**Background**

Moxibustion warms the skin with a smouldering stick of mugwort. Today a therapist holds the stick by hand for half an hour, in smoke, with a risk of burns. Clinics and rehabilitation centres want a moxibustion and massage robot: an arm that carries a warming hood over a lying patient, on a wheeled cart with a shelf and a touch screen. Massage heads from other suppliers will follow.

**Goals**

- Treat 500 mm of the spine from one cart position beside a couch 700 mm wide, with the skin 800 to 950 mm above the floor.
- Work 30 minutes on one stick. Sticks are changed with the head in place, with or without power.
- Watch the skin's temperature and keep smoke out of the room.
- From the patient's side, a 12 mm test finger must not reach hot parts.
- Carry 5 kg at the tool interface, ISO 9409-1-50-4-M6. Each axis of the bare arm reaches 180°/s, and treatment runs at up to 100 mm/s.
- The arm must never sink onto the patient. If the mains fails, the head leaves the skin. After a stop, the therapist can swing the arm away by hand.

**Constraints**

- 300 a year. This is a premium product: safety outranks cost.
- 230 V, at most 1,300 W.
- Under 150 kg. It passes doors 1,100 mm wide. The couch leaves 200 mm free above the floor.
- Sticks are 25 mm across and 100 mm long, with a 5 mm bore.
- The push handle bears 300 N downward, the screen 100 N.
- With the loaded arm stretched out, a push of 150 N on the screen must not tip the cart.
- The maker is a machining and sheet-metal shop. It can't pay for dies that need thousands of parts, and its deburring tumbler takes nothing longer than about 300 mm.

**Design reasoning**

**What the couch asks of the arm**

The cabinet is 430 mm deep. Pushed up to the couch, it puts the spine about 215 + 10 + 350 = 575 mm from the arm's base axis. At the ends of a 500 mm stretch this grows to √(575² + 250²) = 627 mm.

The highest skin, 950 mm, plus 20 mm of air, 174 mm of head and 180 mm of wrist puts the wrist centre at 1,324 mm. That is 344 mm above a shoulder at 980 mm. The arm needs √(627² + 344²) = 715 mm. Links of 380 and 420 mm give 800 mm.

Five axes could aim a round hood. A smoke tube and a massage head also need a chosen direction about the tool's own axis, so there are six.

**Three sizes of joint**

I estimate 3.2 kg for the upper arm, 5 for the elbow, 2.3 for the forearm and 3.5 for the wrist. Stretched level with 5 kg at the flange, the shoulder holds 9.81 × (3.2 × 0.19 + 5 × 0.44 + 2.3 × 0.70 + 3.5 × 0.85 + 5 × 0.98) = 121 N·m. The elbow holds about 56 N·m by the same sum, and the wrist bend about 11.

One joint size throughout would save parts. But two size 25 joints in the wrist add 3.2 kg of bought parts at 0.85 m, or 26 N·m, and the shoulder would then need 147 N·m against its 135. So the joints come in pairs: size 25 for base and shoulder (135 N·m rated), size 20 for elbow and forearm roll (64), size 14 for the wrist (14).

A planetary gear with 5 arc minutes of play would let the flange wander 1.4 mm at 980 mm. Strain wave gears avoid that, and their crossed roller bearings carry the link. In the large joint, 1.5 N·m × 121 × 0.77 gives 140 N·m, just above the rated 135. At 180°/s the motor turns at 30 × 121 = 3,630 rpm, and it is good for 3,700.

Each motor has a brake that closes without power. The large one holds 2 × 121 = 242 N·m, twice the shoulder's load. The joint's housings are turned from 6061, because their seats must share one axis.

**Links that cross from side to side**

The upper arm leaves the shoulder on one side and meets the elbow on the other, so base axis, forearm and wrist can lie in one plane. Milled from solid, this shape needs a block of some 210 × 120 × 490 mm, or 33 kg. Pressure die casting is ruled out by the volume. Housings, upper arm and forearm are therefore sand cast in A356 round cores, with 4.5 mm walls, and only their joint and cover seats are milled.

At the upper arm's waist, about 59 × 53 mm, the shoulder's peak of 200 N·m gives 200,000 / 8,960 mm³ = 22 MPa. The ends, opened for access, need a load test. Six moulded ABS covers close the openings.

**A stick that burns beside the wrist**

With the hood on the last axis, the 208 mm cartridge would hang below the force sensor, and the rim would stand at least 280 mm from the flange. The stick could not be drawn out upward either. I set the hood 70 mm to the side. Its rim is then 174 mm from the flange, and a 2 kg head loads the tool roll with only 1.4 N·m.

Holder, burner and ash cup form one cartridge, held by a thumb screw and lifted out by its knob. A spring of 1.5 mm wire feeds the stick onto a grate. At about 0.17 N/mm it pushes with 14 N at first and 0.8 N after 80 mm have burned.

The burner is stainless steel with a 1 mm wall at its waist. With 120 to 140 K across 54 mm of waist, it passes 3 to 4 W to the knob. The cup holds 18 cm³, about twice the ash expected.

A spun stainless liner reflects heat onto the skin and shields the polycarbonate hood. A guard with 8 mm slots sits 20 mm below the cup. An infrared thermometer looks in at 30° through the guard.

**Cables inside, smoke outside**

Power and bus leads run through the hollow shafts from board to board; only the bus lead passes the last joint. The smoke tube is 8 mm across, and with a 3 mm bus lead it can't share the wrist's 9 mm bore. It runs outside in loops, to a filter and pump in the cabinet. The price is range: with the head on, the controller keeps each axis within 50° of the middle treatment pose. The spine's whole length lies inside that.

**A cart with its feet under the couch**

A cart no wider than its cabinet would tip. Four legs of a 12 mm base plate carry the castors 760 × 780 mm apart, and the plate's top is 140 mm above the floor, so they slide under the couch. Welded 40 mm columns and an 8 mm deck carry the arm. Cabinet panels are 1.2 mm sheet, laser cut, with slotted holes that take up 1.5 mm of welding error either way.

Stand and shelf are a welded box of 1.5 mm sheet with 6 mm plates where screws bite. A load of 300 N at the handle's outer edge, 112 mm out, pulls each of its two M6 screws with about 540 N. The handle is milled ABS. The tray and the screen case are vacuum formed, which needs only simple tools.

The screen hangs on a 25 × 2 mm steel tube. A load of 100 N at its far edge, 0.5 m from the pivot, gives 50 N·m and 65 MPa. With the screen's own weight that makes about 59 N·m. The pivot's disc spring, 4,900 N on a flange of 14 mm radius, holds 69, so the knuckle stays seated.

**Stopping above a patient**

A 48 V supply feeds a battery-backed unit. When the mains fails, its contact opens and the computer lifts the head on battery power. The stop button opens two contactors and the brake rail. A second button frees the base's brake alone: the arm swings away and can't sink.

**Building and opening it**

Each joint is built and run in on the bench, then screwed into its housing from the output side. The links go on from the base outward. The upper arm's screws, and those at the forearm's wrist end, are driven through the openings under the covers. In-line plugs under the deck, in the upper arm and in the forearm let the arm come apart without cutting leads. The electronics rack slides in from the side before the panels close the cabinet.

**Against the brief**

- Reach: met, 715 mm needed and 800 available.
- Stick life: 40 minutes estimated, to be tested. Stick size: met, 25 mm in a 27 mm bore, the 5 mm hole on a 4.9 mm pin, and 100 mm between follower and grate. Changing it without power: met. With the hood rolled 35° from straight out, the holder's 38 mm flange would come to 70 × cos 35° − 19 = 38 mm from the wrist's middle, and the wrist reaches 43. So with the head on, the controller keeps the hood on the far side of the wrist from the forearm, within 25° of straight out. That gives 70 × cos 25° − 19 = 44.4 mm, and the burner's play in the collar lets the cartridge lean further away. The hood's offset then brings the wrist nearer: at the spine's ends the arm needs about √((627 − 70)² + 344²) = 655 mm, so no reach is lost. The hood is round, so it can stay straight out along the whole spine: the base turns 23.5° either way, and every axis stays within 30° of the middle treatment pose.
- Skin temperature is measured; its accuracy through the guard is to be tested. So is smoke capture, with a 25 l/min pump.
- Test finger: it can't pass the 8 mm slots. How warm the guard and the knob get is to be tested.
- Payload: met on estimated masses with its centre at the flange, at 121 of the shoulder's 135 N·m. With the centre about 70 mm out, the wrist bend reaches its 14 N·m, so how far out it may lie isn't shown until the links are weighed. The interface meets the standard.
- Speed: 180°/s met for each axis of the bare arm: without the 5 kg, the shoulder takes 73 × 3.14 / 0.77 = 298 W of its motor's 400. Lifting 5 kg stretched out at that speed would take 121 × 3.14 / 0.77 = 493 W from the shoulder's 400 W motor, so it has to go slower. The six drives also share 13 A, so they can't all run at full power together. With the head on, the tool is held to 250 mm/s, above the 100 asked.
- Stop, mains failure and release: provided, to be tested. Never sinking: not shown. The stop cuts motors and brake rail together, so the arm drops until the brakes have closed. That drop has to be worked out from their closing time; if it can reach the skin, the contactors must open after the brake rail.
- Power: met, 1,008 W from the supply, or about 1,120 W from the mains at 90% efficiency, of 1,300 allowed.
- Mass: met. The drawn parts add up to about 128 kg of the 150 allowed, more than the 115 kg first estimated.
- Door: met, 890 mm over the legs and 952 with the castors turned out, with the arm folded, for a door of 1,100.
- Couch clearance: met, 140 mm under the couch's 200.
- Handle and screen loads: the handle's screws see 540 / 20.1 = 27 of at least 640 MPa, the tube 59,000 / 770 = 77 of its steel's 235 MPa, and the pivot 59 of 69 N·m, so these hold. Creep of the ABS under the handle's washers has to be worked out; the welds and thin sheet are to be tested.
- Tipping: 150 N at the screen's top makes 227 N·m. I estimate that 270 to 330 hold the cart, depending on direction and final mass. To be tested. The same push puts 150 × 0.45 = 67 N·m on the screen's pivot, before the screen's own weight, against the 69 it holds, so the knuckle may lift. Its journal then catches in the 20 mm bush: with 9 N·m for the weight, it has 67 + 9 − 69 = 7 N·m to take, or 7 / 0.02 = 350 N at each end. Its 0.06 mm of play lets the screen's top give by 0.06 / 20 × 450 = 1.4 mm, and nothing comes loose.
- Cost: not costed, so the limit on dies counts as missed for now. Seven injection moulds at 300 a year are the first place to look. They are to be simple aluminium moulds, milled in the maker's own shop, and none is cut before it is costed. Whether each one pays has still to be worked out. Any part that doesn't has to be vacuum formed, the covers with their screw bosses glued in; the model doesn't have these versions.

One more weak spot remains. The cabinet's panels, the stand's sheets, the rack and the screen back are too long for the tumbler. Their cut edges, mostly hidden in narrow seams except at the vents, are deburred by hand, as are those of the base plate, the deck, the rack's ledges, the stand's 6 mm plates, the columns, the screen's tube, the upper arm, the handle, the tray and the screen case. The stand's welded corners are dressed by hand. All this adds labour to each cart. Massage heads will come from other suppliers, and the flange is ready for them.

design.py (build123d, millimetres) builds the pieces and their assembly, and ends with product, the parts list, where each made piece names the folder of its shop programs. Its other words: bodies: what moves as one, the first standing still; joins: how the copies of a body hold; joints: a tree, each at 0 in the pose drawn; holds_by: the pair that keeps a setting, or hand, or load; stops: copies that meet at the end of a range; couples: gears, screws, belts and cables; cables: drawn only; order: each copy with the way it comes from, and how far; show: about six seconds of the product at work; carries: the load of its use; yearly: how many are made in a year; spec: the ratings, loads, sizes and flows of such a product; drives: what moves each axis; tools: tool points with their payload; unit: two parts of one bought reducer or screw. Part 1 of 4:

FILE: design.py
"""Moxibustion and massage robot: a six-axis arm with a warming hood, on a cart with a shelf and a touch screen."""

import math
from collections import defaultdict
from functools import cache

from build123d import *


# ---------------------------------------------------------------- axes
DECK = 760  # floor to the arm's mounting face
SHOULDER_HEIGHT, UPPER_ARM, FOREARM, WRIST = 220, 380, 420, 180
POSE = (0, 15, 72, -12, 95, 25)  # axes 1 to 6, from the arm standing straight up
LIMITS = (360, 135, 150, 360, 150, 360)
SPEED, PAYLOAD = 180, 5
SEAM, SEAM_FOAM = 1, 1.5  # gap between two links, and the closed-cell silicone foam in it
FIT, GLUE, PRESS, PIN_PRESS = 0.03, 0.06, 0.01, 0.02  # off a pilot, off a glued seat, on a bearing seat with its shoulder, off the hole for an m6 dowel
SLIDE, TRACK, LEAD_IN = 0.02, 0.1, 0.5  # on the seat of a bearing's outer ring, off the track of a lip seal

# ---------------------------------------------------------------- screws; class 12.9 in the arm, and locked with adhesive in metal of arm, head, pivot and castors
PITCH = {2: 0.4, 2.5: 0.45, 3: 0.5, 4: 0.7, 5: 0.8, 6: 1, 8: 1.25, 12: 1.75}
CLEAR = {2: 2.4, 2.5: 2.9, 3: 3.4, 4: 4.5, 5: 5.5, 6: 6.6, 8: 9}
HEAD = {2: 3.8, 2.5: 4.5, 3: 5.5, 4: 7, 5: 8.5, 6: 10, 8: 13}
KEY = {2: 1.5, 2.5: 2, 3: 2.5, 4: 3, 5: 4, 6: 5, 8: 6}
COUNTERBORE = {3: 6, 4: 8, 5: 10, 6: 11}
COUNTERSINK = 2.3  # times the screw, for ISO 10642
CLINCH = {3: (4.2, 6.3, 1.5), 4: (5.4, 7.9, 2)}  # self-clinching nuts: hole, body, height

# ---------------------------------------------------------------- joints
BOLT_START, DOWEL_DEPTH = 22.5, 7  # the first screw from the link into the output bearing
KEY_PIN, KEY_PIN_LENGTH, KEY_PIN_DEPTH = 3, 8, 5  # clocks a joint in its housing, and the forearm on its hub
PIN_SLOT = 1  # a dowel that only clocks stands in a radial slot, so much longer than wide
TIES, TIE_START, TIE = 3, 90, 3  # through brake housing and rear plate
POSTS, POST_START, POST, POST_HEIGHT = 3, 60, 2.5, 10  # under the driver board
BRAKE_BOLTS, BRAKE_START, BRAKE_BOLT = 2, 90, 3
READER_ARC, READER_BOLT_ANGLE, READER_BOLT = 100, 36, 2
HAT_FLANGE, SPIGOT, REGISTER, LIP, SEAL_WIDTH = 4, 3, 2, 1.5, 4
WAVE_FITTED, WAVE_FREE = 1, 2  # the wave spring takes up the errors of the rotor bearings' span, and holds the rotor on the rear one against the wave generator's thrust
CORD, GROOVE_WIDTH, GROOVE_DEPTH, FACE_CORD, FACE_GROOVE = 1, 1.3, 0.8, 0.8, 0.6
WINDING, MAGNET, AIR_GAP = 4, 4, 0.5
ENCODER_ROOM, RING_LIFT, RING_HUB, BOARD = 7, 3, 7.5, 1.6
SET_SCREW, SET_SCREW_LENGTH, RING_SCREW_Z, BRAKE_HUB = 2, 3, -5.7, 7
LEAD_SLOT, LEAD_PITCH = 10, 3.3
SLEEVE_BEARING_WIDTH, CUP_FLOOR = 4, 5.5


class Joint:
    """One size of joint. z runs toward the output from the seat in the housing."""

    def __init__(self, **sizes):
        self.__dict__.update(sizes)
        self.shaft_d, self.bearing_d, self.bearing_w = self.bearing
        self.sleeve_d, self.sleeve_bearing_d = self.sleeve_bearing
        self.end_d, self.flats, self.lip_d, self.seal_d = self.shaft_d - 1, self.shaft_d - 2, self.shaft_d + 5, self.shaft_d + 8
        self.body_d, self.tie_pcd, self.brake_d = self.stator_d + 12, self.stator_d + 6, self.stator_d - 6
        self.case_d, self.hub_d, self.brake_pcd = self.body_d - 0.6, self.rotor_d - 2 * MAGNET, self.stator_d - 14
        self.spigot_d, self.well_d, self.collar_d = self.outer_pcd - self.bolt - 6, self.outer_d + 1, self.sleeve_d + 4
        self.nose_d, self.nose_seal_d, self.nose_seal_w = self.nose_seal
        self.face_ring_d = self.cup_d + 1.5
        self.lead_r, self.reader_r = self.stator_d / 2 + 2.5, self.track_d / 2 + 4
        self.z_ring = self.plate + HAT_FLANGE
        self.z_out = self.plate + self.gear_length
        self.z_spline = self.z_out - self.spline_w
        self.z_heads = self.z_spline - 3
        self.z_face = self.z_out + self.flange_t
        self.z_lip = self.bearing_w + WAVE_FITTED
        self.z_boss = self.z_lip + LIP + SEAL_WIDTH
        self.z_nose_seal = self.z_out + 1 + self.nose_seal_w
        self.z_core = -1 - WINDING
        self.z_end = -self.stator_length - 5
        self.z_bearing = self.z_end + REGISTER - self.bearing_w
        self.z_plate = self.z_bearing - LIP
        self.z_tail = self.z_plate - ENCODER_ROOM - 1 - BRAKE_HUB
        self.z_brake = self.z_plate - ENCODER_ROOM - self.brake_length
        self.z_cup = self.z_brake - CUP_FLOOR
        self.z_board = self.z_cup - POST_HEIGHT
        self.sink = self.z_heads + self.bolt  # the seat lies so far inside the housing
        self.pocket = self.z_face - self.sink - SEAM  # and the flange so far inside the link
        self.seat_thread = self.bolt_length - self.z_heads + 1
        self.seat_ring = self.seat_thread + 5


# The circular spline is the output, so a gear sold as 120:1 gives 121. Rated torque is the lesser of motor x ratio x 0.77 and the gear's mean limit.
LARGE = Joint(size=25, outer_d=110, outer_pcd=102, ring_d=90, inner_pcd=77, spline_d=85, cup_d=63, gear_length=34, spline_w=10,
              plate=5, flange_t=10, web=8, bolt=4, bolt_length=35, flange_bolt_length=25, tie_length=40,
              stator_d=76, rotor_d=46, stator_length=24, brake_length=13, track_d=49, board_d=70, post_pcd=62,
              bearing=(25, 37, 7), sleeve_bearing=(17, 23), shaft_bore=18, cable_bore=14, power_d=5, seam_d=(112, 117),
              bearing_name=6805, sleeve_bearing_name=6703, watts=400, motor_torque=1.5, brake_torque=2, ratio=121, rated=135, peak=200,
              rim_holes=12, ring_holes=16, flange_bolts=(4, 0), nose_seal=(22, 28, 4), spring_strip=0.55, spring_waves=4, preload=250, phase_amps=20,
              grams=dict(stator=430, magnets=70, brake=290, disc=14, hub=11, flexspline=115, spline=190, wave=170, outer=420, inner=440))
MEDIUM = Joint(size=20, outer_d=90, outer_pcd=84, ring_d=74, inner_pcd=62, spline_d=70, cup_d=51, gear_length=29, spline_w=8,
               plate=4, flange_t=9, web=7, bolt=3, bolt_length=30, flange_bolt_length=20, tie_length=40,
               stator_d=60, rotor_d=37, stator_length=22, brake_length=12, track_d=39, board_d=70, post_pcd=62,
               bearing=(20, 32, 7), sleeve_bearing=(15, 21), shaft_bore=15.75, cable_bore=12, power_d=5, seam_d=(92, 99),
               bearing_name=6804, sleeve_bearing_name=6702, watts=220, motor_torque=0.7, brake_torque=1, ratio=121, rated=64, peak=107,
               rim_holes=12, ring_holes=16, flange_bolts=(4, 0), nose_seal=(18, 24, 3), spring_strip=0.4, spring_waves=4, preload=160, phase_amps=20,
               grams=dict(stator=240, magnets=45, brake=160, disc=8, hub=9, flexspline=75, spline=110, wave=95, outer=230, inner=250))
SMALL = Joint(size=14, outer_d=70, outer_pcd=64, ring_d=54, inner_pcd=44, spline_d=50, cup_d=36, gear_length=23.5, spline_w=6,
              plate=4.5, flange_t=8, web=6, bolt=3, bolt_length=25, flange_bolt_length=16, tie_length=35,
              stator_d=45, rotor_d=30, stator_length=18, brake_length=11, track_d=29, board_d=56, post_pcd=49,
              bearing=(17, 26, 5), sleeve_bearing=(12, 18), shaft_bore=12.7, cable_bore=10, power_d=4, seam_d=(72, 77),
              bearing_name=6803, sleeve_bearing_name=6701, watts=90, motor_torque=0.25, brake_torque=0.4, ratio=101, rated=14, peak=36,
              rim_holes=8, ring_holes=8, flange_bolts=(2, BOLT_START), nose_seal=(15, 21, 3), spring_strip=0.5, spring_waves=3, preload=80, phase_amps=8,
              grams=dict(stator=95, magnets=28, brake=65, disc=3, hub=7, flexspline=58, spline=42, wave=35, outer=130, inner=105))
BOARD_HOLE, BOARD_NOTCH, BUS_D = 14, 7.5, 3
PLUGS = {"Power plug": (5.2, 10.2, 13), "Motor plug": (5.2, 12, 12), "Bus plug": (4.3, 12, 10), "Brake plug": (4.5, 6, 8), "Encoder plug": (3.6, 8, 8)}
PLUG_PINS, PIN_HOLE = {"Power plug": (-2.5, 2.5), "Motor plug": (-3.5, 0, 3.5)}, 1.8
PLUG_LEAD = 3  # a lead leaves its plug sideways, so far under the top
TRUNK_AMPS, IN_LINE_D, IN_LINE_LENGTH = 13, 16, 36  # the in-line plugs of the trunk pass the holes in the links' webs

# ---------------------------------------------------------------- foot, forearm hub and tool flange
FOOT_D, FOOT_FLANGE, FOOT_PCD, FOOT_BOLTS, FOOT_BOLT, FOOT_DOWEL = 156, 12, 138, 4, 8, 6
HUB_D, HUB_BOLTS, HUB_BOLT, HUB_BOLT_Z, HUB_PIN_PCD = 90, 8, 4, 9, 83
TOOL_NOSE, TOOL_PCD, TOOL_BOLT, TOOL_RECESS, TOOL_PILOT, TOOL_DOWEL, TOOL_DOWEL_ANGLE = 63, 50, 6, 31.5, 6, 6, 135  # ISO 9409-1-50-4-M6

# ---------------------------------------------------------------- head; z runs from the tool flange toward the patient
HEAD_OFFSET = 70
SENSOR_D, SENSOR_END, COUPLER_D, COUPLER_END, COUPLER_PCD, COUPLER_BOLT, COUPLER_PILOT = 76, 38, 70, 60, 54, 5, 20
SENSOR_WELL, SENSOR_WELL_END, SENSOR_PLUG_D, SENSOR_PIN = 18, 6, 8, 6
CARRIER_END, FEEDER_PCD, HEAD_BOLT, LOCK_BOLT = 68, 64, 4, 3
FEEDER, FEEDER_CORNER, FEEDER_TOP, COLLAR_D, COLLAR_END, COLLAR_SCREW_Z = (68, 56), 6, -2, 42, -16, -9
FEEDER_ROOF, FEEDER_BORE, FEEDER_SPIGOT, FEEDER_SPIGOT_END, COLLAR_BORE = 10, 40, 46, 67, 34
HOOD_D, HOOD_END, HOOD_NECK, HOOD_SLOPE, HOOD_SHOULDER, HOOD_DRAFT, HOOD_WALL = 186, 174, 84, 22, 30, 4, 3
HOOD_HOLE, HOOD_PCD, HOOD_BOLTS, SPACER_D, SPACER_LENGTH, CUSHION = 42, 56, 3, 8, 4, 1.2  # the screws clamp on steel spacers, the hood under silicone
PYROMETER_R, PYROMETER_Z, PYROMETER_ANGLE, PYROMETER_D, PYROMETER_PAD, PORT_Z, PORT_ANGLE, PORT_D, FITTING_LENGTH = 66, 74, 155, 14, 33, 114, 140, 12, 30
PYROMETER_TILT, PYROMETER_LENGTH, PYROMETER_BUSH = 30, 36, 17
# Holder, burner and ash cup are one cartridge. It hangs on the holder's flange, and is drawn out upward by its knob, with or without power.
HOLDER_TOP, KNOB_D, KNOB_END, NECK_D, HOLDER_FLANGE, GRIP_Z, PROBE_Z = -68, 34, -36, 30, (38, 3), -44, -53
STICK_D, STICK_LENGTH, STICK_HOLE, STICK_BORE, THREAD, THREAD_PITCH, THREAD_LENGTH, SOCKET_DEPTH = 25, 100, 5, 27, 30, 1, 7.5, 10
BURNER_D, BURNER_END, WAIST_D, WAIST = 32, 116, 29, (14, 76)  # the thin waist passes only 3 W to the knob
WINDOWS, WINDOW_D, WINDOW_Z, VENT_D, SMOKE_HOLE_Z, GAUZE, GAUZE_T = 6, 11, 99.5, 8, 86, (79, 109), 0.3
CAP_END, CAP_FLOOR = 140, 1.5  # the closed cup holds 18 cm3, and a stick leaves 9 of ash
GRATE_D, GRATE_Z, GRATE_T, GRATE_SLOT, GRATE_BAR, GRATE_SLOTS = 28.8, 106.5, 1, 3.5, 1.2, 5
# The spring, guided by the bore, keeps the ember on the grate while 80 of the stick burn away in 40 minutes: 14 N at first, 0.8 N at the end
SPRING_D, SPRING_WIRE, SPRING_COILS, SPRING_FREE, SPRING_SEAT, FOLLOWER, PROBE_ROOM = 25, 1.5, 20, 133, -48, 6, (10, 10)
LINER_HOLE, LINER_ROOF, LINER_D, LINER_END, LINER_T, LINER_BEND = 35, 76, 170, 160, 0.6, 4
GUARD_D, GUARD_T, GUARD_SLOT, GUARD_PITCH, GUARD_RINGS, GUARD_SPOKES, GUARD_SPOKE = 174, 1.5, 8, 10, 8, 6, 4
TUBE_D, TUBE_BORE, THUMB, THUMB_LENGTH = 8, 6, 4, 6

CASTOR_HEIGHT, WHEEL_D, WHEEL_W, TRAIL, STEM = 128, 100, 30, 35, 12
CART_X, CABINET, CABINET_CORNER, DECK_T = 65, (560, 430), 20, 8
BASE, BASE_T, BASE_LEG, BASE_BLEND, CASTOR_SPAN = (600, 470), 12, 110, 40, (760, 780)
COLUMN, COLUMN_WALL, COLUMN_CORNER, COLUMN_Y, PANEL_T = 40, 4, 8, 160, 1.2
PANEL_BOLT, PANEL_BOLT_Y, PANEL_BOLT_ZS, PANEL_GAP = 4, 9, (230, 660), 1
RACK_Z, RACK_T, RACK_W, RACK_FLANGE, RACK_BOLT_Y, LEDGE, LEDGE_BOLT_IN = 420, 2, 360, 20, 120, (25, 32), 15
WELD_PLAY = 3  # beside the rack, and in the slots of all that is screwed to the welded frame
VENT, VENT_PITCH, VENT_ROWS, VENT_ZS = (100, 6), 14, 6, (330, 600)
INLET, INLET_Z, INLET_HOLES = (28, 48), 215, 40  # IEC 60320 C14 with fuse, filter and switch
FLOOR_Z, UNDER_DECK = CASTOR_HEIGHT + BASE_T, DECK - DECK_T
COLUMN_X = CABINET[0] / 2 - PANEL_T - COLUMN / 2
HARNESS_HOLE, TUBE_HOLE_AT, EXHAUST_AT, EARTH_AT = 40, (118, -50), (205, 135), (270, 60)
STUD, STUD_Z, SHELL_STUD_X, PANEL_STUD_Y, RACK_STUD_AT = 4, 260, 200, 100, (240, -60)  # each panel and the rack has an earth stud
LUG_T, TOOTHED_T = 1, 0.5
BOND_ATS = ((265, 150), (-135, -30), (255, 100), (-160, -100), (270, -60))  # and its wire a screw of its own in the base plate
UNITS = {  # what lies in the cabinet: size, and the place of each copy on the base plate or the rack
    "Arm supply": ((295, 127, 41), (40, -120, FLOOR_Z)), "Brake chopper": ((120, 60, 40), (120, 10, FLOOR_Z)), "Backup supply": ((130, 60, 120), (-40, -20, FLOOR_Z)),
    "Smoke pump": ((120, 70, 75), (85, 110, FLOOR_Z)), "Smoke filter": ((110, 100, 170), (-95, 70, FLOOR_Z)),
    "Computer": ((190, 130, 55), (-40, 100, RACK_Z)), "Control supply": ((159, 97, 30), (-50, -110, RACK_Z)), "Safety relay": ((90, 45, 100), (200, 110, RACK_Z)),
    "Contactor": ((70, 45, 75), (110, -113, RACK_Z), (222, -113, RACK_Z)), "Breaker": ((80, 36, 70), (130, -60, RACK_Z)),
    "Soft start": ((70, 30, 50), (165, -157, RACK_Z)), "Fuse block": ((70, 36, 45), (200, 55, RACK_Z))}
EAR, UNIT_BOLT, RACK_HOLE, RACK_HOLE_X = 8, 4, (240, 50), CART_X + 60

# ---------------------------------------------------------------- stand and shelf
STAND_W, STAND_T, STAND_PLATE, STAND_SLOPE, STAND_BACK, STAND_BEND, THROAT = 390, 1.5, 6, 60, 336, 8, 65
SHELF_TOP, SHELF_START, SHELF_END, SHELF_NOSE, SHELF_RISE = 1030, 314, 600, 62, 2.5
STAND_FRONT = SHELF_START - (SHELF_TOP - DECK) / math.tan(math.radians(STAND_SLOPE))
SOLE, SOLE_BOLT, SOLE_BOLT_SPAN, SOLE_WINDOW = 168, 6, (100, 240), (70, 160)
SOLE_X, STAND_INSIDE = STAND_BACK - STAND_T - SOLE / 2, STAND_W - 2 * STAND_T
HANDLE_LENGTH, HANDLE_CORNER, HANDLE_EDGE, HANDLE_SLOT, HANDLE_BAR, HANDLE_BOLT, HANDLE_BOLT_Y, HANDLE_SEAT, HANDLE_WELL = 112, 100, 6, (42, 220), 30, 6, 155, 20, 13
DISH_X, DISH, DISH_CORNER, DISH_DEPTH, DISH_RIM, DISH_SHEET, DISH_T, DISH_DRAFT = 530, (104, 320), 30, 14, 7, 2, 1.8, 20

# ---------------------------------------------------------------- screen and its support
PIVOT_X, PIVOT_D, PIVOT_BOLT, PIVOT_THREAD, KNUCKLE_D, KNUCKLE_Z, SWIVEL = 374, 20, 8, 15, 46, 1092, (-20, 60)
SHOE, SHOE_X, SHOE_HEIGHT, SHOE_TOE, SHOE_RAMP, SHOE_CORNER, SHOE_BOLT, SHOE_BOLTS_X, SHOE_BOLT_SPAN = (112, 76), 406, 34, 10, 400, 16, 5, (364, 440), 54
STOP_R, STOP_D, STOP_SLOT, STOP_DEPTH, STOP_SUNK = 17.5, 6, 8, 4, 11  # two pins
BUSH_D, BUSH_LENGTH, BUSH_FLANGE, SHOE_WELL = 24, 20, (28, 2), (42, 12)
DISC_SPRING, DISC_FITTED = (20.4, 40, 2.25), 2.6  # 4,900 N: the swivel holds 16 N m, and turns with 35 N at the screen's edge
LEAD_HOLE_X, LEAD_HOLE, LEAD_D, LEAD_TIE_AT = 337, 12, 8, 130
SERVICE_AT, SERVICE_HOLE, SERVICE_RIM = (375, -100), (20, 60), 3
SUPPORT_D, SUPPORT_WALL, SUPPORT_BEND, SUPPORT_RISE, SUPPORT_KNEE_X, SUPPORT_TAIL = 25, 2, 50, 43, 530, 85
CASE, CASE_DEPTH, CASE_CORNER, CASE_EDGE, CASE_DRAFT, CASE_SHEET, CASE_T, CASE_AT = (364, 256), 52, 14, 7, 3, 4, 2.8, (626, -250, 1387)
WINDOW, WINDOW_LIFT, MONITOR, VESA, VESA_PLATE, VESA_T, VESA_BOLT = (308, 180), 9, (324, 196), 75, 100, 4, 4
BACK_T, BACK_FLANGE, BACK_BOLT, BACK_BOLT_AT, BACK_HOLE_AT, BUTTON_HOLE, BUTTON_AT = 2, (310, 24), 3, (120, 18), (-40, -90), 22.25, (-88, 22)
BUTTON_PLATE, RELEASE_D, RELEASE_Y = (40, 1), 16, 72

# ---------------------------------------------------------------- skins of the arm
# A skin is lofted through sections that stand square to the link's plane of symmetry (XZ).
# A row steers one section: its two ends (x, z, x, z), its half width, and how full it is (2: an ellipse).
SHOULDER_ROWS = (
    (-20, -60, -20, 60, 60, 2), (-19.6, -60.4, -4, 60, 60, 2), (-19, -61, 30, 61, 60, 2), (-18.5, -62, 78, 62, 60, 2.1),
    (-18.5, -63.5, 120, 44, 59, 2.3), (-21, -66, 119, -5, 58, 2.4), (-34, -70, 104, -48, 57, 2.3), (-51, -80, 84, -82, 57, 2.2),
    (-55, -108, 67, -112, 58, 2), (-60, -140, 60, -142, 60, 2), (-60, -168, 60, -168, 60, 2), (-60, -186, 60, -186, 60, 2))
ELBOW_ROWS = (
    (-34, -51, -34, 51, 51, 2), (-33.6, -51.4, -18, 51, 51, 2), (-33, -52, 18, 52, 51, 2), (-32.5, -53, 70, 52, 51, 2.1),
    (-32.5, -55, 115, 37, 50, 2.3), (-34, -58, 114, -6, 49, 2.4), (-39, -66, 90, -48, 47, 2.2), (-44, -84, 66, -84, 45, 2),
    (-45, -108, 54, -110, 46, 2), (-51, -134, 51, -135, 51, 2), (-51, -156, 51, -156, 51, 2), (-51, -172, 51, -172, 51, 2))
WRIST_ROWS = (
    (-48, -43, -48, 43, 43, 2), (-47, -43.3, -32, 43, 43, 2), (-45.5, -44, 5, 43, 43, 2), (-44.5, -46, 56, 43, 43, 2.1),
    (-44, -49, 98, 31, 42, 2.3), (-43, -54, 96, -8, 42, 2.4), (-42, -64, 71, -45, 41, 2.2), (-40, -88, 51, -87, 40, 2),
    (-39, -116, 41, -116, 39, 2), (-39, -139, 39, -139, 39, 2), (-39, -155, 39, -155, 39, 2))
UPPER_ARM_ROWS = (
    (-21, 59, -21, -59, 59, 2), (-22, 59.3, -34, -59, 59, 2), (-24, 60, -66, -54, 54, 2), (-27, 62, -104, -48, 51, 2.2),
    (-29, 66, -128, -16, 50, 2.3), (-31, 75, -118, 40, 47, 2.3), (-33, 100, -97, 100, 41, 2.2), (-20, 138, -72, 160, 35, 2.1),
    (20, 181, -25, 214, 30, 2), (67, 226, 23, 253, 28, 2), (99, 280, 42, 292, 35, 2.1), (118, 340, 41, 316, 42, 2.3),
    (126, 396, 39.5, 324, 44, 2.3), (106, 422, 38, 327, 44, 2.2), (72, 426, 37, 329, 47, 2), (47, 430, 36, 329.7, 50, 2), (35, 430, 35, 330, 50, 2))
FOREARM_ROWS = (
    (51, 173, -51, 173, 51, 2), (51, 185, -51, 185, 51, 2), (49, 207, -50, 205, 49, 2), (28, 250, -52, 234, 38, 2),
    (-8, 290, -70, 264, 32, 2.1), (-42, 325, -96, 302, 32, 2.2), (-53, 355, -114, 346, 36, 2.3), (-53, 369, -129, 400, 39, 2.3),
    (-52, 374, -131, 447, 40, 2.3), (-51, 376, -98, 461, 41, 2.1), (-50, 376.7, -63, 463, 43, 2), (-49, 377, -49, 463, 43, 2))
CAST_WALL, CAST_FILLET, LID_WALL, GASKET, GASKET_FITTED = 4.5, 3, 2.5, 1.5, 1
PAD_SUNK = 1.5  # the pads of a lid locate it in counterbores
PAD_HEIGHT = GASKET_FITTED + PAD_SUNK
GATE_POST, GATE_POST_IN = 2.2, 4  # a lid is gated on a post that hangs free in its link's opening, so far from the tip
LID_LAND, LID_LIP, LID_DRAFT = 0.8, 1, 0.75  # the rim ends in a land, and each screw's well opens outward above a blunt lip
LID_BOLT, LID_BOLT_IN, LID_SEAT, LID_BOSS, LID_PAD, LUG, LUG_DEPTH = 3, 7, 2.5, 10, 6.5, 12, 13
# The seam of each lid: from the crown (x, z) to the tip of the teardrop (x, z).
LIDS = {
    "Shoulder": (SHOULDER_ROWS, (48, 61), (75, -99)), "Elbow": (ELBOW_ROWS, (44, 52), (67, -85)), "Wrist": (WRIST_ROWS, (31, 43), (56, -77)),
    "Upper arm root": (UPPER_ARM_ROWS, (-76, -52), (-101, 86)), "Upper arm top": (UPPER_ARM_ROWS, (71, 426), (104, 302)),
    "Forearm": (FOREARM_ROWS, (-90, 460), (-113, 348))}


def faired(rows, u):
    """The section at u (0 to 1) on the cubic B-spline that the rows steer."""
    spans = len(rows) - 3
    k, t = min(int(u * spans), spans - 1), u * spans
    knots = [0] * 3 + list(range(spans + 1)) + [spans] * 3
    near = list(rows[k:k + 4])
    for level in (1, 2, 3):
        for i in range(3, level - 1, -1):
            a = (t - knots[k + i]) / (knots[k + i + 4 - level] - knots[k + i])
            near[i] = [p + a * (q - p) for p, q in zip(near[i - 1], near[i])]
    return near[3]


def half_section(rows, u, wall=0.0):
    """Half the skin's outline at u, or that of the room inside a wall, which runs past both open ends."""
    x0, z0, x1, z1, half, full = faired(rows, u)
    ends = [Vector(x0, 0, z0), Vector(x1, 0, z1)]
    across = (ends[1] - ends[0]).normalized()
    before, after = faired(rows, max(u - 0.02, 0)), faired(rows, min(u + 0.02, 1))
    runs = [Vector(after[i] - before[i], 0, after[i + 1] - before[i + 1]) for i in (0, 2)]
    ahead = across.cross(Vector(0, 1, 0))
    hand = math.copysign(1, ahead.dot(runs[0] + runs[1]))
    for k, side in enumerate((1, -1)):
        normal = Vector(0, hand, 0).cross(runs[k].normalized() + ahead * hand * 0.5).normalized()
        ends[k] += (across if u in (0, 1) else normal) * side * wall
        ends[k] += ahead * hand * (wall / 3) * ((u == 1) - (u == 0))
    middle, long, wide = (ends[0] + ends[1]) / 2, (ends[1] - ends[0]) / 2, Vector(0, half - wall, 0)
    turns = [math.pi * k / 10 for k in range(11)]
    points = [middle + (long * math.cos(t) + wide * math.sin(t)) / (abs(math.cos(t)) ** full + abs(math.sin(t)) ** full) ** (1 / full) for t in turns]
    return Edge.make_spline(points, [wide, -wide], parameters=turns, scale=False)


@cache
def skin(rows, wall=0.0, start=0, end=1):
    """The outer body of a link, or the room inside its wall: one side is lofted, mirrored and closed."""
    count = max(round(2 * len(rows) * (end - start)), 1)
    sections = [half_section(rows, start + (end - start) * k / count, wall) for k in range(count + 1)]
    side = Shell.make_loft([Wire([edge]) for edge in sections]).face()
    ends = [Face(Wire([edge, edge.mirror(Plane.XZ)])) for edge in (sections[0], sections[-1])]
    return Solid(Shell([side, side.mirror(Plane.XZ), *ends]))


# ---------------------------------------------------------------- features that many pieces share
UP, DOWN = (Align.CENTER, Align.CENTER, Align.MIN), (Align.CENTER, Align.CENTER, Align.MAX)
FLIP = Rot(180, 0, 0)


def sin(degrees):
    return math.sin(math.radians(degrees))


def cos(degrees):
    return math.cos(math.radians(degrees))


def tan(degrees):
    return math.tan(math.radians(degrees))


def circle_of(pcd, count, start=0.0, z=0.0):
    """Places on a bolt circle."""
    return [Rot(0, 0, start + 360 * k / count) * Pos(pcd / 2, 0, z) for k in range(count)]


def corners_of(length, width, x=0.0, z=0.0):
    return [Pos(x + a * length / 2, b * width / 2, z) for a in (-1, 1) for b in (-1, 1)]


def from_below(places):
    return [place * FLIP for place in places]


def radial(d, count, z, start=0.0):
    """Places round a cylinder, each looking outward."""
    return [place * Rot(0, 90, 0) for place in circle_of(d, count, start, z)]


def profile(*corners):
    """The half section of a turned piece, from its corners (diameter, z) or (diameter, z, chamfer)."""
    spots, points = [Vector(c[0] / 2, 0, c[1]) for c in corners], []
    for k, (corner, spot) in enumerate(zip(corners, spots)):
        beside = (spots[k - 1], spots[(k + 1) % len(spots)])
        points += [spot + (other - spot).normalized() * corner[2] for other in beside] if len(corner) > 2 else [spot]
    return Face(Wire.make_polygon(points))


def ring_profile(bore, outside, start, end):
    return profile((bore, start), (outside, start), (outside, end), (bore, end))


def drill(places, d, depth):
    """A hole down from each place."""
    with Locations(*places):
        Cylinder(d / 2, depth, align=DOWN, mode=Mode.SUBTRACT)


def tap(places, size, depth):
    """A blind thread down from each place, with the tap drill three pitches deeper."""
    drill(places, size, depth)
    drill(places, size - PITCH[size], depth + 3 * PITCH[size])


def countersink(places, size, depth):
    cone = (COUNTERSINK * size - CLEAR[size]) / 2
    drill(places, CLEAR[size], depth)
    with Locations(*[place * Pos(0, 0, -cone) for place in places]):
        Cone(CLEAR[size] / 2, CLEAR[size] / 2 + cone + 1, cone + 1, align=UP, mode=Mode.SUBTRACT)


def slot(places, d, depth, turn=0):
    """A hole down from each place, drawn out along its x."""
    with BuildSketch(*[place * Rot(0, 0, turn) for place in places]) as holes:
        SlotCenterToCenter(WELD_PLAY, d)
    extrude(holes.sketch, -depth, mode=Mode.SUBTRACT)


def pin_slot(places, d, depth):
    """A slot down from each place, as wide as its dowel, and drawn out along its x."""
    with BuildSketch(*places) as slots:
        SlotCenterToCenter(PIN_SLOT, d)
    extrude(slots.sketch, -depth, mode=Mode.SUBTRACT)


def lead_slot(j, start, end):
    """The slot in the joint's wall that its leads run in."""
    with BuildSketch(Plane.XY.offset(start)) as gap:
        with Locations((j.stator_d / 2 + 7, 0)):
            RectangleRounded(20, LEAD_SLOT, 3)
    extrude(gap.sketch, end - start, mode=Mode.SUBTRACT)


def flatted_bore(j, start, end):
    """The bore of a hub that the rotor shaft drives by two flats."""
    with BuildSketch(Plane.XY.offset(start)) as bore:
        Circle(j.end_d / 2)
        Rectangle(j.end_d, j.flats, mode=Mode.INTERSECT)
    extrude(bore.sketch, end - start, mode=Mode.SUBTRACT)


def reader_bolts(j, z):
    return [Rot(0, 0, side * READER_BOLT_ANGLE) * Pos(j.reader_r, 0, z) * FLIP for side in (-1, 1)]


def rim_bolts(j, z=0.0):
    """Through the gear's outer ring into the housing."""
    return circle_of(j.outer_pcd, j.rim_holes, 180 / j.rim_holes, z)


def ring_holes(j, z):
    """The gear's output holes; the flange's own screws take some, the link's others."""
    return circle_of(j.inner_pcd, j.ring_holes, BOLT_START, z)


def flange_bolts(j, z):
    return circle_of(j.inner_pcd, *j.flange_bolts, z)


def link_bolts(j, z):
    """In friction they carry one and a half times the brake's torque."""
    return [place for place in ring_holes(j, z) if all((place.position - own.position).length > 1 for own in flange_bolts(j, z))]


def dowel_place(j, z):
    return circle_of(j.inner_pcd, 1, BOLT_START + 180 / j.ring_holes, z)


def key_pin_place(j, z=0.0):
    return circle_of(j.outer_pcd, 1, 180, z)


def link_holes(j, face):
    """What every link has where it meets an output flange; face looks into the link from the flange."""
    drill([face * place for place in link_bolts(j, j.web)], CLEAR[j.bolt], j.web)
    pin_slot([face * place for place in dowel_place(j, j.web + 2)], j.bolt, j.web + 2)


# ---------------------------------------------------------------- standard parts
def key_socket(top, across, depth):
    with BuildSketch(Plane.XY.offset(top)) as socket:
        RegularPolygon(across / 2, 6, major_radius=False)
    extrude(socket.sketch, -depth, mode=Mode.SUBTRACT)


@cache
def make_cap_screw(d, length):
    with BuildPart() as screw:
        revolve(profile((0, -length), (d, -length, 0.1 * d), (d, 0), (HEAD[d], 0), (HEAD[d], d, 0.1 * d), (0, d)), Axis.Z)
        key_socket(d, KEY[d], 0.55 * d)
    return screw.part


@cache
def make_button_screw(d, length):
    with BuildPart() as screw:
        revolve(profile((0, -length), (d, -length, 0.1 * d), (d, 0), (1.9 * d, 0), (1.9 * d, 0.1 * d), (1.5 * d, 0.35 * d), (0.8 * d, 0.55 * d), (0, 0.55 * d)), Axis.Z)
        key_socket(0.55 * d, 0.62 * d, 0.35 * d)
    return screw.part


@cache
def make_sunk_screw(d, length):
    with BuildPart() as screw:
        revolve(profile((0, -length), (d, -length, 0.1 * d), (d, -0.62 * d), (2.24 * d, 0), (0, 0)), Axis.Z)
        key_socket(0, 0.62 * d, 0.4 * d)
    return screw.part


@cache
def make_set_screw(d, length):
    with BuildPart() as screw:
        revolve(profile((0, -length), (d, -length, 0.2 * d), (d, 0, 0.1 * d), (0, 0)), Axis.Z)
        key_socket(0, 0.45 * d, 0.5 * d)
    return screw.part


@cache
def make_thumb_screw(d, length):
    with BuildPart() as screw:
        revolve(profile((0, -length), (d, -length, 0.1 * d), (d, 0), (2 * d, 0), (2 * d, 3), (3.5 * d, 3, 0.5), (3.5 * d, 9, 1), (0, 9)), Axis.Z)
    return screw.part


@cache
def make_dowel(d, length):
    with BuildPart() as dowel:
        revolve(profile((0, 0), (d, 0, 0.1 * d), (d, length, 0.1 * d), (0, length)), Axis.Z)
    return dowel.part


@cache
def make_clinch_nut(d):
    shank, body, height = CLINCH[d]
    with BuildPart() as nut:
        revolve(profile((d, -0.9), (shank, -0.9), (shank, 0), (body, 0), (body, height), (d, height)), Axis.Z)
    return nut.part


@cache
def make_clinch_stud(d, length):
    with BuildPart() as stud:
        revolve(profile((0, 0), (d, 0), (d, length, 0.12 * d), (0, length)), Axis.Z)
    return stud.part


@cache
def make_ring(bore, outside, width):
    """A washer or a sleeve."""
    with BuildPart() as ring:
        revolve(ring_profile(bore, outside, 0, width), Axis.Z)
    return ring.part


def ball_track(bore, outside, width, gap=0.0):
    """Where the rings of a ball bearing meet."""
    land, ball = bore + 0.32 * (outside - bore) + gap, (outside - bore) / 8
    return [(land, 0), (land, width / 2 - ball), (land + 2 * ball, width / 2), (land, width / 2 + ball), (land, width)]


@cache
def make_inner_ring(bore, outside, width):
    with BuildPart() as ring:
        revolve(profile((bore, 0), *ball_track(bore, outside, width), (bore, width)), Axis.Z)
    return ring.part


@cache
def make_outer_ring(bore, outside, width):
    with BuildPart() as ring:
        revolve(profile((outside, 0), *ball_track(bore, outside, width, 0.1), (outside, width)), Axis.Z)
    return ring.part


@cache
def make_o_ring(bore, cord):
    with BuildPart() as ring:
        Torus((bore + cord) / 2, cord / 2)
    return ring.part


@cache
def make_lip_seal(shaft, outside, width):
    """Its back lies on z = 0, and its lip looks up, toward the grease."""
    lip = shaft - TRACK
    with BuildPart() as seal:
        revolve(profile((outside, 0), (outside, width), (outside - 2, width), (outside - 2, 1), (lip + 3, 1), (lip + 2, width - 1), (lip, width - 1), (lip, width - 1.5), (lip + 1.5, 0)), Axis.Z)
    return seal.part


@cache
def make_standoff():
    with BuildPart() as standoff:
        with BuildSketch():
            RegularPolygon(2.25, 6, major_radius=False, rotation=30)
        extrude(amount=POST_HEIGHT)
        Cylinder(POST / 2, 4, align=DOWN)
        drill([Pos(0, 0, POST_HEIGHT)], POST, 6)
    return standoff.part


@cache
def make_grommet(hole, bore, wall):
    with BuildPart() as grommet:
        revolve(profile((bore, 2), (hole + 5, 2, 1), (hole + 5, 0), (hole, 0), (hole, -wall), (hole + 2.5, -wall), (hole - 1, -wall - 2), (bore, -wall - 2)), Axis.Z)
    return grommet.part


# ---------------------------------------------------------------- bought parts of a joint
@cache
def make_flexspline(j):
    """Hat type; its teeth aren't drawn."""
    with BuildPart() as hat:
        revolve(profile((j.spigot_d, j.plate), (j.outer_d, j.plate), (j.outer_d, j.z_ring), (j.cup_d, j.z_ring), (j.cup_d, j.z_out - 0.5),
                        (j.cup_d - 1, j.z_out - 0.5), (j.cup_d - 1, j.z_ring - 0.5), (j.spigot_d, j.z_ring - 0.5)), Axis.Z)
        drill(rim_bolts(j, j.z_ring), CLEAR[j.bolt], HAT_FLANGE)
    return hat.part


@cache
def make_circular_spline(j):
    with BuildPart() as spline:
        revolve(ring_profile(j.cup_d + 0.1, j.spline_d - FIT, j.z_spline, j.z_out), Axis.Z)
        drill(ring_holes(j, j.z_out), CLEAR[j.bolt], j.spline_w)
    return spline.part


@cache
def make_wave_generator(j):
    """The elliptical cam inside its thin ball bearing."""
    start, end, race = j.z_spline, j.z_out - 1, j.cup_d - 1.1
    with BuildPart() as wave:
        revolve(ring_profile(0, race, start, end), Axis.Z)
        for z in (start, end - 1):
            with BuildSketch(Plane.XY.offset(z)):
                Circle(race / 2 - 1.2)
                Ellipse(0.39 * race + 0.3, 0.39 * race - 0.3, mode=Mode.SUBTRACT)
            extrude(amount=1, mode=Mode.SUBTRACT)
        flatted_bore(j, start, end)
    return wave.part


def roller_track(j, gap):
    """The V of the crossed rollers between the two rings."""
    middle = (j.z_ring + j.z_heads) / 2 + 1
    return [(j.ring_d - 0.4 + gap, middle - 2), (j.ring_d + 2.6 + gap, middle), (j.ring_d - 0.4 + gap, middle + 2)]


@cache
def make_roller_outer_ring(j):
    bore = j.ring_d - 0.3
    with BuildPart() as ring:
        revolve(profile((bore, j.z_ring), *roller_track(j, 0.1), (bore, j.z_heads), (j.outer_d, j.z_heads), (j.outer_d, j.z_ring)), Axis.Z)
        drill(rim_bolts(j, j.z_heads), CLEAR[j.bolt], j.z_heads - j.z_ring)
    return ring.part


@cache
def make_roller_inner_ring(j):
    outside, bore = j.ring_d - 0.4, j.cup_d + 2
    with BuildPart() as ring:
        revolve(profile((outside, j.z_ring + 2), *roller_track(j, 0), (outside, j.z_spline), (bore, j.z_spline), (bore, j.z_ring + 2)), Axis.Z)
        drill(ring_holes(j, j.z_spline), j.bolt, 3 * j.bolt)
    return ring.part


@cache
def make_stator(j):
    """Twelve coils on a laminated core; the lug takes the phase leads."""
    core, bore = j.stator_length - 2 * WINDING, j.rotor_d + 2 * AIR_GAP
    inner, outer = bore / 2 + 0.7, j.stator_d / 2 - 2.7
    with BuildPart() as stator:
        revolve(ring_profile(bore, j.stator_d - GLUE, j.z_core, j.z_core - core), Axis.Z)
        with Locations(*circle_of(inner + outer, 12, 0, j.z_core - core / 2)):
            Box(outer - inner, 0.48 * inner, j.stator_length)
        with Locations((outer - 1, 0, j.z_core - core - WINDING / 2)):
            Box(j.lead_r + 3 - outer, 4, WINDING, align=(Align.MIN, Align.CENTER, Align.CENTER))
    return stator.part


@cache
def make_magnet_ring(j):
    core = j.stator_length - 2 * WINDING
    with BuildPart() as ring:
        revolve(ring_profile(j.hub_d, j.rotor_d, j.z_core, j.z_core - core), Axis.Z)
        with Locations(*circle_of(j.rotor_d, 10, 0, j.z_core - core / 2)):
            Box(3, 1, core, mode=Mode.SUBTRACT)
    return ring.part


def make_wave_spring(j):
    """The room that it fills when fitted"""
    return make_ring(j.lip_d, j.bearing_d - 0.4, WAVE_FITTED)


def brake_threads(j):
    return from_below(circle_of(j.brake_pcd, BRAKE_BOLTS, BRAKE_START, j.z_brake))


@cache
def make_brake(j):
    """Coil, springs and armature, and the end plate that they press the disc against."""
    bore, top = j.end_d + 6, j.z_brake + j.brake_length
    with BuildPart() as brake:
        revolve(profile((bore, j.z_brake), (j.brake_d, j.z_brake), (j.brake_d, top), (bore, top), (bore, top - 1.5), (j.brake_d - 5, top - 1.5),
                        (j.brake_d - 5, top - 3.7), (bore, top - 3.7)), Axis.Z)
        with Locations((j.brake_d / 2 - 1, LEAD_PITCH, j.z_brake + 3)):
            Box(j.lead_r + 2.5 - j.brake_d / 2, 2.4, 3, align=(Align.MIN, Align.CENTER, Align.MIN))
        drill(brake_threads(j), BRAKE_BOLT, 6)
    return brake.part


def hub_section(j, play=0.0):
    """The outside of the brake's hub: four flats drive the disc, which slides along them."""
    with BuildSketch() as section:
        Circle((j.end_d + 5 + play) / 2)
        Rectangle(j.end_d + 3 + play, j.end_d + 3 + play, rotation=45, mode=Mode.INTERSECT)
    return section.sketch


def hub_screw(j):
    """Bears on a flat of the rotor shaft."""
    return radial(j.flats - GLUE + 2 * SET_SCREW_LENGTH, 1, j.z_tail + 2.5, 90)


@cache
def make_brake_hub(j):
    with BuildPart() as hub:
        extrude(Pos(0, 0, j.z_tail) * hub_section(j), BRAKE_HUB)
        flatted_bore(j, j.z_tail, j.z_tail + BRAKE_HUB)
        drill([place * Pos(0, 0, 0.5) for place in hub_screw(j)], SET_SCREW, SET_SCREW_LENGTH + 1)
    return hub.part


@cache
def make_brake_disc(j):
    """It floats on its hub, so that the armature clamps both of its faces."""
    under = j.z_brake + j.brake_length - 3.6
    with BuildPart() as disc:
        revolve(ring_profile(0, j.brake_d - 7, under, under + 2), Axis.Z)
        extrude(Pos(0, 0, under) * hub_section(j, 0.1), 2, mode=Mode.SUBTRACT)
    return disc.part


def ring_screw(bore):
    return radial(bore + 2 * SET_SCREW_LENGTH, 1, RING_SCREW_Z, 180)


@cache
def make_encoder_ring(j, bore, nose=False):
    """Its origin lies on the face that carries the reader. A step of the rotor shaft sets its gap, or its own nose on the tail bearing's inner ring."""
    with BuildPart() as ring:
        revolve(profile((bore, -RING_LIFT), (j.track_d, -RING_LIFT), (j.track_d, -RING_LIFT - 1.5), (bore + 5, -RING_LIFT - 1.5), (bore + 5, -RING_HUB), (bore, -RING_HUB)), Axis.Z)
        if nose:
            revolve(ring_profile(bore, bore + 1.8, 0, -RING_LIFT), Axis.Z)
        drill(ring_screw(bore), SET_SCREW, SET_SCREW_LENGTH + 0.5)
    return ring.part


@cache
def make_encoder_reader(j):
    inner, outer = j.track_d / 2 - 3.5, j.reader_r + 2.5
    with BuildPart() as reader:
        revolve(ring_profile(2 * inner, 2 * outer, 0, -BOARD).rotate(Axis.Z, -READER_ARC / 2), Axis.Z, READER_ARC)
        with Locations((j.track_d / 2 - 1.5, 0, -BOARD)):
            Box(3, 6, 1, align=DOWN)
        with Locations((outer - 3, -LEAD_PITCH, 0)):
            Box(j.lead_r + 4.5 - outer, 2.4, 3, align=(Align.MIN, Align.CENTER, Align.MAX))
        drill(reader_bolts(j, -BOARD), CLEAR[READER_BOLT], BOARD)
    return reader.part


# ---------------------------------------------------------------- made parts of a joint
@cache
def make_motor_housing(j):
    c, spigot, top = LEAD_IN, j.spigot_d - FIT, j.plate + SPIGOT
    groove, root = j.plate + (SPIGOT - GROOVE_WIDTH) / 2, j.spigot_d - 2 * GROOVE_DEPTH
    with BuildPart() as housing:
        revolve(profile(
            (j.seal_d, j.z_boss, c), (j.bearing_d + 6, j.z_boss, c), (j.bearing_d + 6, top), (spigot, top, 0.3),
            (spigot, groove + GROOVE_WIDTH), (root, groove + GROOVE_WIDTH), (root, groove), (spigot, groove), (spigot, j.plate),
            (j.outer_d, j.plate, 0.3), (j.outer_d, 0, 0.3), (j.body_d - FIT, 0), (j.body_d - FIT, -8), (j.case_d, -9), (j.case_d, j.z_end, 0.3),
            (j.stator_d, j.z_end, c), (j.stator_d, j.z_core), (j.stator_d - 3, j.z_core), (j.stator_d - 3, 0), (j.bearing_d + SLIDE, 0, c),
            (j.bearing_d + SLIDE, j.z_lip), (j.lip_d, j.z_lip), (j.lip_d, j.z_lip + LIP), (j.seal_d, j.z_lip + LIP)), Axis.Z)
        drill(rim_bolts(j, j.plate), CLEAR[j.bolt], j.plate)
        drill(key_pin_place(j, j.plate), KEY_PIN - PIN_PRESS, j.plate)
        tap(from_below(circle_of(j.tie_pcd, TIES, TIE_START, j.z_end)), TIE, 10)
        lead_slot(j, j.z_end, j.z_end + 2 * WINDING + 1)
    return housing.part


@cache
def make_rotor_shaft(j):
    """The tracks of both seals are thinner than the bearing's seat, so that its ring passes them."""
    c, seat, end, shoulder, hub = 0.3, j.shaft_d + PRESS, j.end_d - GLUE, j.shaft_d + 2.8, j.hub_d - GLUE
    track, nose, tip, stop = j.shaft_d - TRACK, j.nose_d - TRACK, j.z_nose_seal - 0.5, j.z_core - j.stator_length + 2 * WINDING
    with BuildPart() as shaft:
        revolve(profile(
            (j.shaft_bore, tip), (nose, tip, c), (nose, j.z_out - 1), (end, j.z_out - 1 - LEAD_IN), (end, j.z_spline), (track, j.z_spline - LEAD_IN), (track, j.z_lip), (seat, j.z_lip),
            (seat, 0), (shoulder, 0), (shoulder, j.z_core), (hub, j.z_core, c), (hub, stop), (j.hub_d + 2, stop), (j.hub_d + 2, stop - 2), (shoulder, stop - 2),
            (shoulder, j.z_end + REGISTER), (seat, j.z_end + REGISTER), (seat, j.z_plate - RING_LIFT, c), (end, j.z_plate - RING_LIFT), (end, j.z_tail, c), (j.shaft_bore, j.z_tail)), Axis.Z)
        for start, length in ((j.z_spline, j.spline_w), (j.z_tail, BRAKE_HUB)):
            with Locations(*circle_of(j.flats - GLUE + 4, 2, 90, start)):
                Box(4, j.end_d, length, align=UP, mode=Mode.SUBTRACT)
    return shaft.part


@cache
def make_rear_plate(j):
    c, pilot, top, back = LEAD_IN, j.stator_d - FIT, j.z_end + REGISTER, j.z_plate + LIP
    with BuildPart() as plate:
        revolve(profile(
            (j.bearing_d + SLIDE, top, c), (pilot, top, c), (pilot, j.z_end), (j.case_d, j.z_end, 0.3), (j.case_d, back, 0.3), (pilot, back),
            (pilot, j.z_plate, c), (j.lip_d, j.z_plate), (j.lip_d, j.z_bearing), (j.bearing_d + SLIDE, j.z_bearing)), Axis.Z)
        drill(circle_of(j.tie_pcd, TIES, TIE_START, top), CLEAR[TIE], top - j.z_plate)
        drill(reader_bolts(j, j.z_plate), READER_BOLT, top - j.z_plate)
        lead_slot(j, j.z_plate, top)
    return plate.part


@cache
def make_brake_housing(j):
    c, rim, seat, pilot = LEAD_IN, j.z_plate + LIP, j.z_cup + SLEEVE_BEARING_WIDTH, j.brake_d + GLUE
    with BuildPart() as cup:
        revolve(profile(
            (j.stator_d, rim, c), (j.case_d, rim, 0.3), (j.case_d, j.z_cup, 0.3), (j.sleeve_bearing_d - PRESS, j.z_cup, 0.3), (j.sleeve_bearing_d - PRESS, seat),
            (j.sleeve_d + 3.5, seat), (j.sleeve_d + 3.5, j.z_brake), (pilot, j.z_brake), (pilot, j.z_brake + REGISTER, c), (j.stator_d, j.z_brake + REGISTER)), Axis.Z)
        drill(circle_of(j.tie_pcd, TIES, TIE_START, rim), CLEAR[TIE], rim - j.z_cup)
        drill(circle_of(j.brake_pcd, BRAKE_BOLTS, BRAKE_START, j.z_brake), CLEAR[BRAKE_BOLT], CUP_FLOOR)
        drill(reader_bolts(j, j.z_cup), READER_BOLT, CUP_FLOOR)
        posts = from_below(circle_of(j.post_pcd, POSTS, POST_START, j.z_cup))
        if j.post_pcd < j.stator_d:
            drill(posts, POST, CUP_FLOOR)
        else:
            tap(posts, POST, CUP_FLOOR)
        lead_slot(j, j.z_cup, rim)
    return cup.part


@cache
def make_output_flange(j):
    c, rim, collar, groove = LEAD_IN, j.z_out - REGISTER, j.z_face - 2, j.face_ring_d + 2 * FACE_CORD
    with BuildPart() as flange:
        revolve(profile(
            (j.collar_d + GLUE, j.z_face, 0.3), (j.ring_d - FIT, j.z_face, c), (j.ring_d - FIT, rim), (j.spline_d, rim, 0.3), (j.spline_d, j.z_out), (groove, j.z_out),
            (groove, j.z_out + FACE_GROOVE), (j.cup_d + 1, j.z_out + FACE_GROOVE), (j.cup_d + 1, j.z_out + 1), (j.nose_seal_d, j.z_out + 1, 0.3), (j.nose_seal_d, j.z_nose_seal),
            (j.sleeve_d, j.z_nose_seal), (j.sleeve_d, collar, 0.3), (j.collar_d + GLUE, collar)), Axis.Z)
        own = flange_bolts(j, j.z_face)
        drill(link_bolts(j, j.z_face) + own, CLEAR[j.bolt], j.flange_t)
        drill(own, COUNTERBORE[j.bolt], j.bolt + 0.5)
        drill(dowel_place(j, j.z_face), j.bolt - PIN_PRESS, DOWEL_DEPTH)
    return flange.part


@cache
def make_hollow_shaft(j):
    """Turns with the output: it shields the cables from the rotor and carries the output encoder's ring."""
    collar, rear, d = j.z_face - 2, j.z_cup - RING_HUB, j.sleeve_d - SLIDE
    with BuildPart() as shaft:
        revolve(profile((j.cable_bore, j.z_face, LEAD_IN), (j.collar_d, j.z_face), (j.collar_d, collar), (d, collar), (d, rear, 0.3), (j.cable_bore, rear, 0.3)), Axis.Z)
    return shaft.part


@cache
def make_cable_sleeve(j):
    """Lines the hollow shaft and the link's web."""
    with BuildPart() as sleeve:
        revolve(ring_profile(j.cable_bore - 1, j.cable_bore - GLUE, j.z_cup - RING_HUB, j.z_face + j.web - 2), Axis.Z)
    return sleeve.part


def board_outline(j):
    with BuildSketch() as outline:
        Circle(j.board_d / 2)
        Circle(BOARD_HOLE / 2, mode=Mode.SUBTRACT)
        with Locations((j.board_d / 2, 0)):
            RectangleRounded(2 * BOARD_NOTCH, LEAD_SLOT, 2, mode=Mode.SUBTRACT)
        with PolarLocations(j.post_pcd / 2, POSTS, -POST_START):
            Circle((POST + 0.2) / 2, mode=Mode.SUBTRACT)
    return outline.sketch


@cache
def make_driver_board(j):
    """Its plugs and bridges stand on the side that looks away from the motor."""
    with BuildPart() as board:
        extrude(board_outline(j), BOARD)
        drill([place * Pos(0, y) for plug, place in sockets(j).values() for y in PLUG_PINS.get(plug, ())], PIN_HOLE, BOARD)
    return board.part

def sockets(j):
    """Plug and place of each socket on the board; the lead leaves along the place's x."""
    rim = j.board_d / 2
    spots = {"shaft power": ("Power", 0, rim - 5, -90), "bus in": ("Bus", 0, 5.5 - rim, 90), "next power": ("Power", 10 - rim, 11.5, 180), "bus out": ("Bus", 10 - rim, -10.5, 180),
             "motor": ("Motor", rim - 15, 0, 0), "brake": ("Brake", rim - 9, -12, 90), "encoders": ("Encoder", rim - 10, 11.5, -90)}
    return {name: (kind + " plug", Pos(x, y, BOARD) * Rot(0, 0, turn)) for name, (kind, x, y, turn) in spots.items()}


@cache
def make_plug(name):
    """A header with its keyed plug in it."""
    width, length, height = PLUGS[name]
    with BuildPart() as plug:
        with BuildSketch() as header:
            Rectangle(width, length)
            chamfer(header.vertices().group_by(Axis.Y)[-1], 1)
        extrude(amount=height / 2)
        Box(width - 0.8, length - 1.6, height, align=UP)
    return plug.part


def make_seam_ring(j):
    return make_ring(*j.seam_d, SEAM_FOAM)


@cache
def make_in_line_plug():
    """Both halves, mated."""
    half, nut = IN_LINE_LENGTH / 2, IN_LINE_LENGTH / 6
    with BuildPart() as plug:
        revolve(profile((0, -half), (IN_LINE_D - 2, -half, 0.5), (IN_LINE_D - 2, -nut), (IN_LINE_D, -nut, 0.5), (IN_LINE_D, nut, 0.5), (IN_LINE_D - 2, nut), (IN_LINE_D - 2, half, 0.5), (0, half)), Axis.Z)
    return plug.part


# ---------------------------------------------------------------- housings, links and lids
def seats(rows, j):
    """Where a housing carries its two joints: the one in the barrel, the one in the neck."""
    return Pos(rows[0][0] + j.sink, 0, 0) * Rot(0, -90, 0), Pos(0, 0, rows[-1][1] + j.sink) * Rot(0, 180, 0)


def barrel_face(row, way, j):
    """Where a link's barrel meets its output flange, looking into the link."""
    return Pos(row[0] + way * j.pocket, 0, (row[1] + row[3]) / 2) * Rot(0, way * 90, 0)


UPPER_ARM_FACES = ((LARGE, barrel_face(UPPER_ARM_ROWS[0], -1, LARGE)), (MEDIUM, barrel_face(UPPER_ARM_ROWS[-1], 1, MEDIUM)))
FOREARM_FACE, FOREARM_ROOT, FOREARM_ROOT_D = barrel_face(FOREARM_ROWS[-1], -1, SMALL), FOREARM_ROWS[0][1], 2 * FOREARM_ROWS[0][4]
HUB_LENGTH = MEDIUM.pocket + MEDIUM.web
HUB_PIN = circle_of(HUB_PIN_PCD, 1, 0, FOREARM_ROOT + HUB_LENGTH)


def lid_plane(name):
    """The lid's seat: x runs from its crown to its tip, z outward."""
    _, (x0, z0), (x1, z1) = LIDS[name]
    along = Vector(x1 - x0, 0, z1 - z0).normalized()
    return Plane((x0, 0, z0), along, Vector(along.Z, 0, -along.X) * math.copysign(1, along.Z * x0))


def lid_reach(name):
    """A box that holds the lid and nothing else of its link."""
    length = math.dist(*LIDS[name][1:])
    return Solid.make_box(length + 40, 160, 100, Plane((-20, -80, 0)))


@cache
def lid_body(name, wall=0.0):
    """The part of the skin, or of the room in it, that lies beyond the lid's seat."""
    return (skin(LIDS[name][0], wall).moved(lid_plane(name).location.inverse()) & lid_reach(name)).solid()


def lid_rim(name, wall=0.0):
    return lid_body(name, wall).faces().filter_by(GeomType.PLANE).sort_by(Axis.Z)[0]


@cache
def lid_bolts(name):
    """One at the crown, and a pair at two thirds of the way to the tip."""
    rim = lid_rim(name)
    box = rim.bounding_box()
    x = round(box.min.X + 0.66 * box.size.X)
    width = (rim & Edge.make_line((x, -100), (x, 100))).edge().length
    return [Pos(round(box.min.X + LID_BOLT_IN), 0), *(Pos(x, side * round(width / 2 - LID_BOLT_IN - 0.5)) for side in (-1, 1))]


def lugs(name):
    with Locations(*[lid_plane(name).location * place * Pos(0, 0, 4) for place in lid_bolts(name)]):
        Cylinder(LUG / 2, LUG_DEPTH + 4, align=DOWN, mode=Mode.SUBTRACT)


def lid_seat(name):
    add(lid_reach(name).moved(lid_plane(name).location), mode=Mode.SUBTRACT)
    places = [lid_plane(name).location * place for place in lid_bolts(name)]
    tap(places, LID_BOLT, 8)
    drill(places, LID_PAD + 0.2, PAD_SUNK)


def blend(room, *spot):
    """Rounds the corner between the cast wall and the boss whose inner face lies at that spot."""
    face = min(room.faces().filter_by(GeomType.PLANE), key=lambda f: f.distance_to(spot))
    fillet(face.outer_wire().edges().filter_by(GeomType.BSPLINE), CAST_FILLET)


def barrel_boss(room, radius, x, length, z, toward):
    """The full ring in a barrel, with square shoulders toward the limb so that no wedge of sand is left."""
    with BuildSketch(Plane.YZ.offset(x)) as boss:
        with Locations((0, z)):
            Circle(radius - 1.5)
        with Locations((0, z - toward * 0.3 * radius)):
            Rectangle(2.4 * radius, 2.15 * radius)
    extrude(boss.sketch, length, mode=Mode.SUBTRACT)
    blend(room, x + length, 0, z)


@cache
def housing_room(name, j):
    rows = LIDS[name][0]
    ring = j.sink + j.seat_ring + 5
    with BuildPart() as room:
        add(skin(rows, CAST_WALL))
        barrel_boss(room, rows[0][4], rows[0][0] - 5, ring, 0, -1)
        with Locations((0, 0, rows[-1][1] - 5)):
            Cylinder(rows[-1][4] + 30, ring, align=UP, mode=Mode.SUBTRACT)
        blend(room, 0, 0, rows[-1][1] - 5 + ring)
        lugs(name)
    return room.part


@cache
def make_housing(name, j):
    """A two-joint housing: the neck points down, the lid to +x."""
    rows = LIDS[name][0]
    with BuildPart() as housing:
        add(skin(rows))
        add(housing_room(name, j), mode=Mode.SUBTRACT)
        lid_seat(name)
        for seat in seats(rows, j):
            bore = profile((0, j.sink + 1), (j.well_d, j.sink + 1), (j.well_d, 0), (j.body_d, 0, LEAD_IN), (j.body_d, -j.seat_ring - 1), (0, -j.seat_ring - 1))
            revolve(seat * bore, Axis.Z.located(seat), mode=Mode.SUBTRACT)
            tap([seat * place for place in rim_bolts(j)], j.bolt, j.seat_thread)
            drill([seat * place for place in key_pin_place(j)], KEY_PIN, KEY_PIN_DEPTH)
    return housing.part


def link_pocket(j, face):
    """The pocket for the output flange, the way for the cables, and the seat of the screws' heads behind the web."""
    way = j.collar_d + 4
    bore = profile((0, -j.pocket - 1), (j.ring_d + 3, -j.pocket - 1), (j.ring_d, -j.pocket + LEAD_IN), (j.ring_d, 0), (way, 0), (way, j.web + 3), (0, j.web + 3))
    revolve(face * bore, Axis.Z.located(face), mode=Mode.SUBTRACT)
    link_holes(j, face)
    drill([face * place for place in link_bolts(j, j.web + 3)], COUNTERBORE[j.bolt], 3)


WEB_STOCK = 1.5  # the web is cast so much thicker, and spot-faced under each head


def link_boss(room, row, way, j, toward):
    barrel_boss(room, row[4], row[0] - way * 5, way * (5 + j.pocket + j.web + WEB_STOCK), (row[1] + row[3]) / 2, toward)
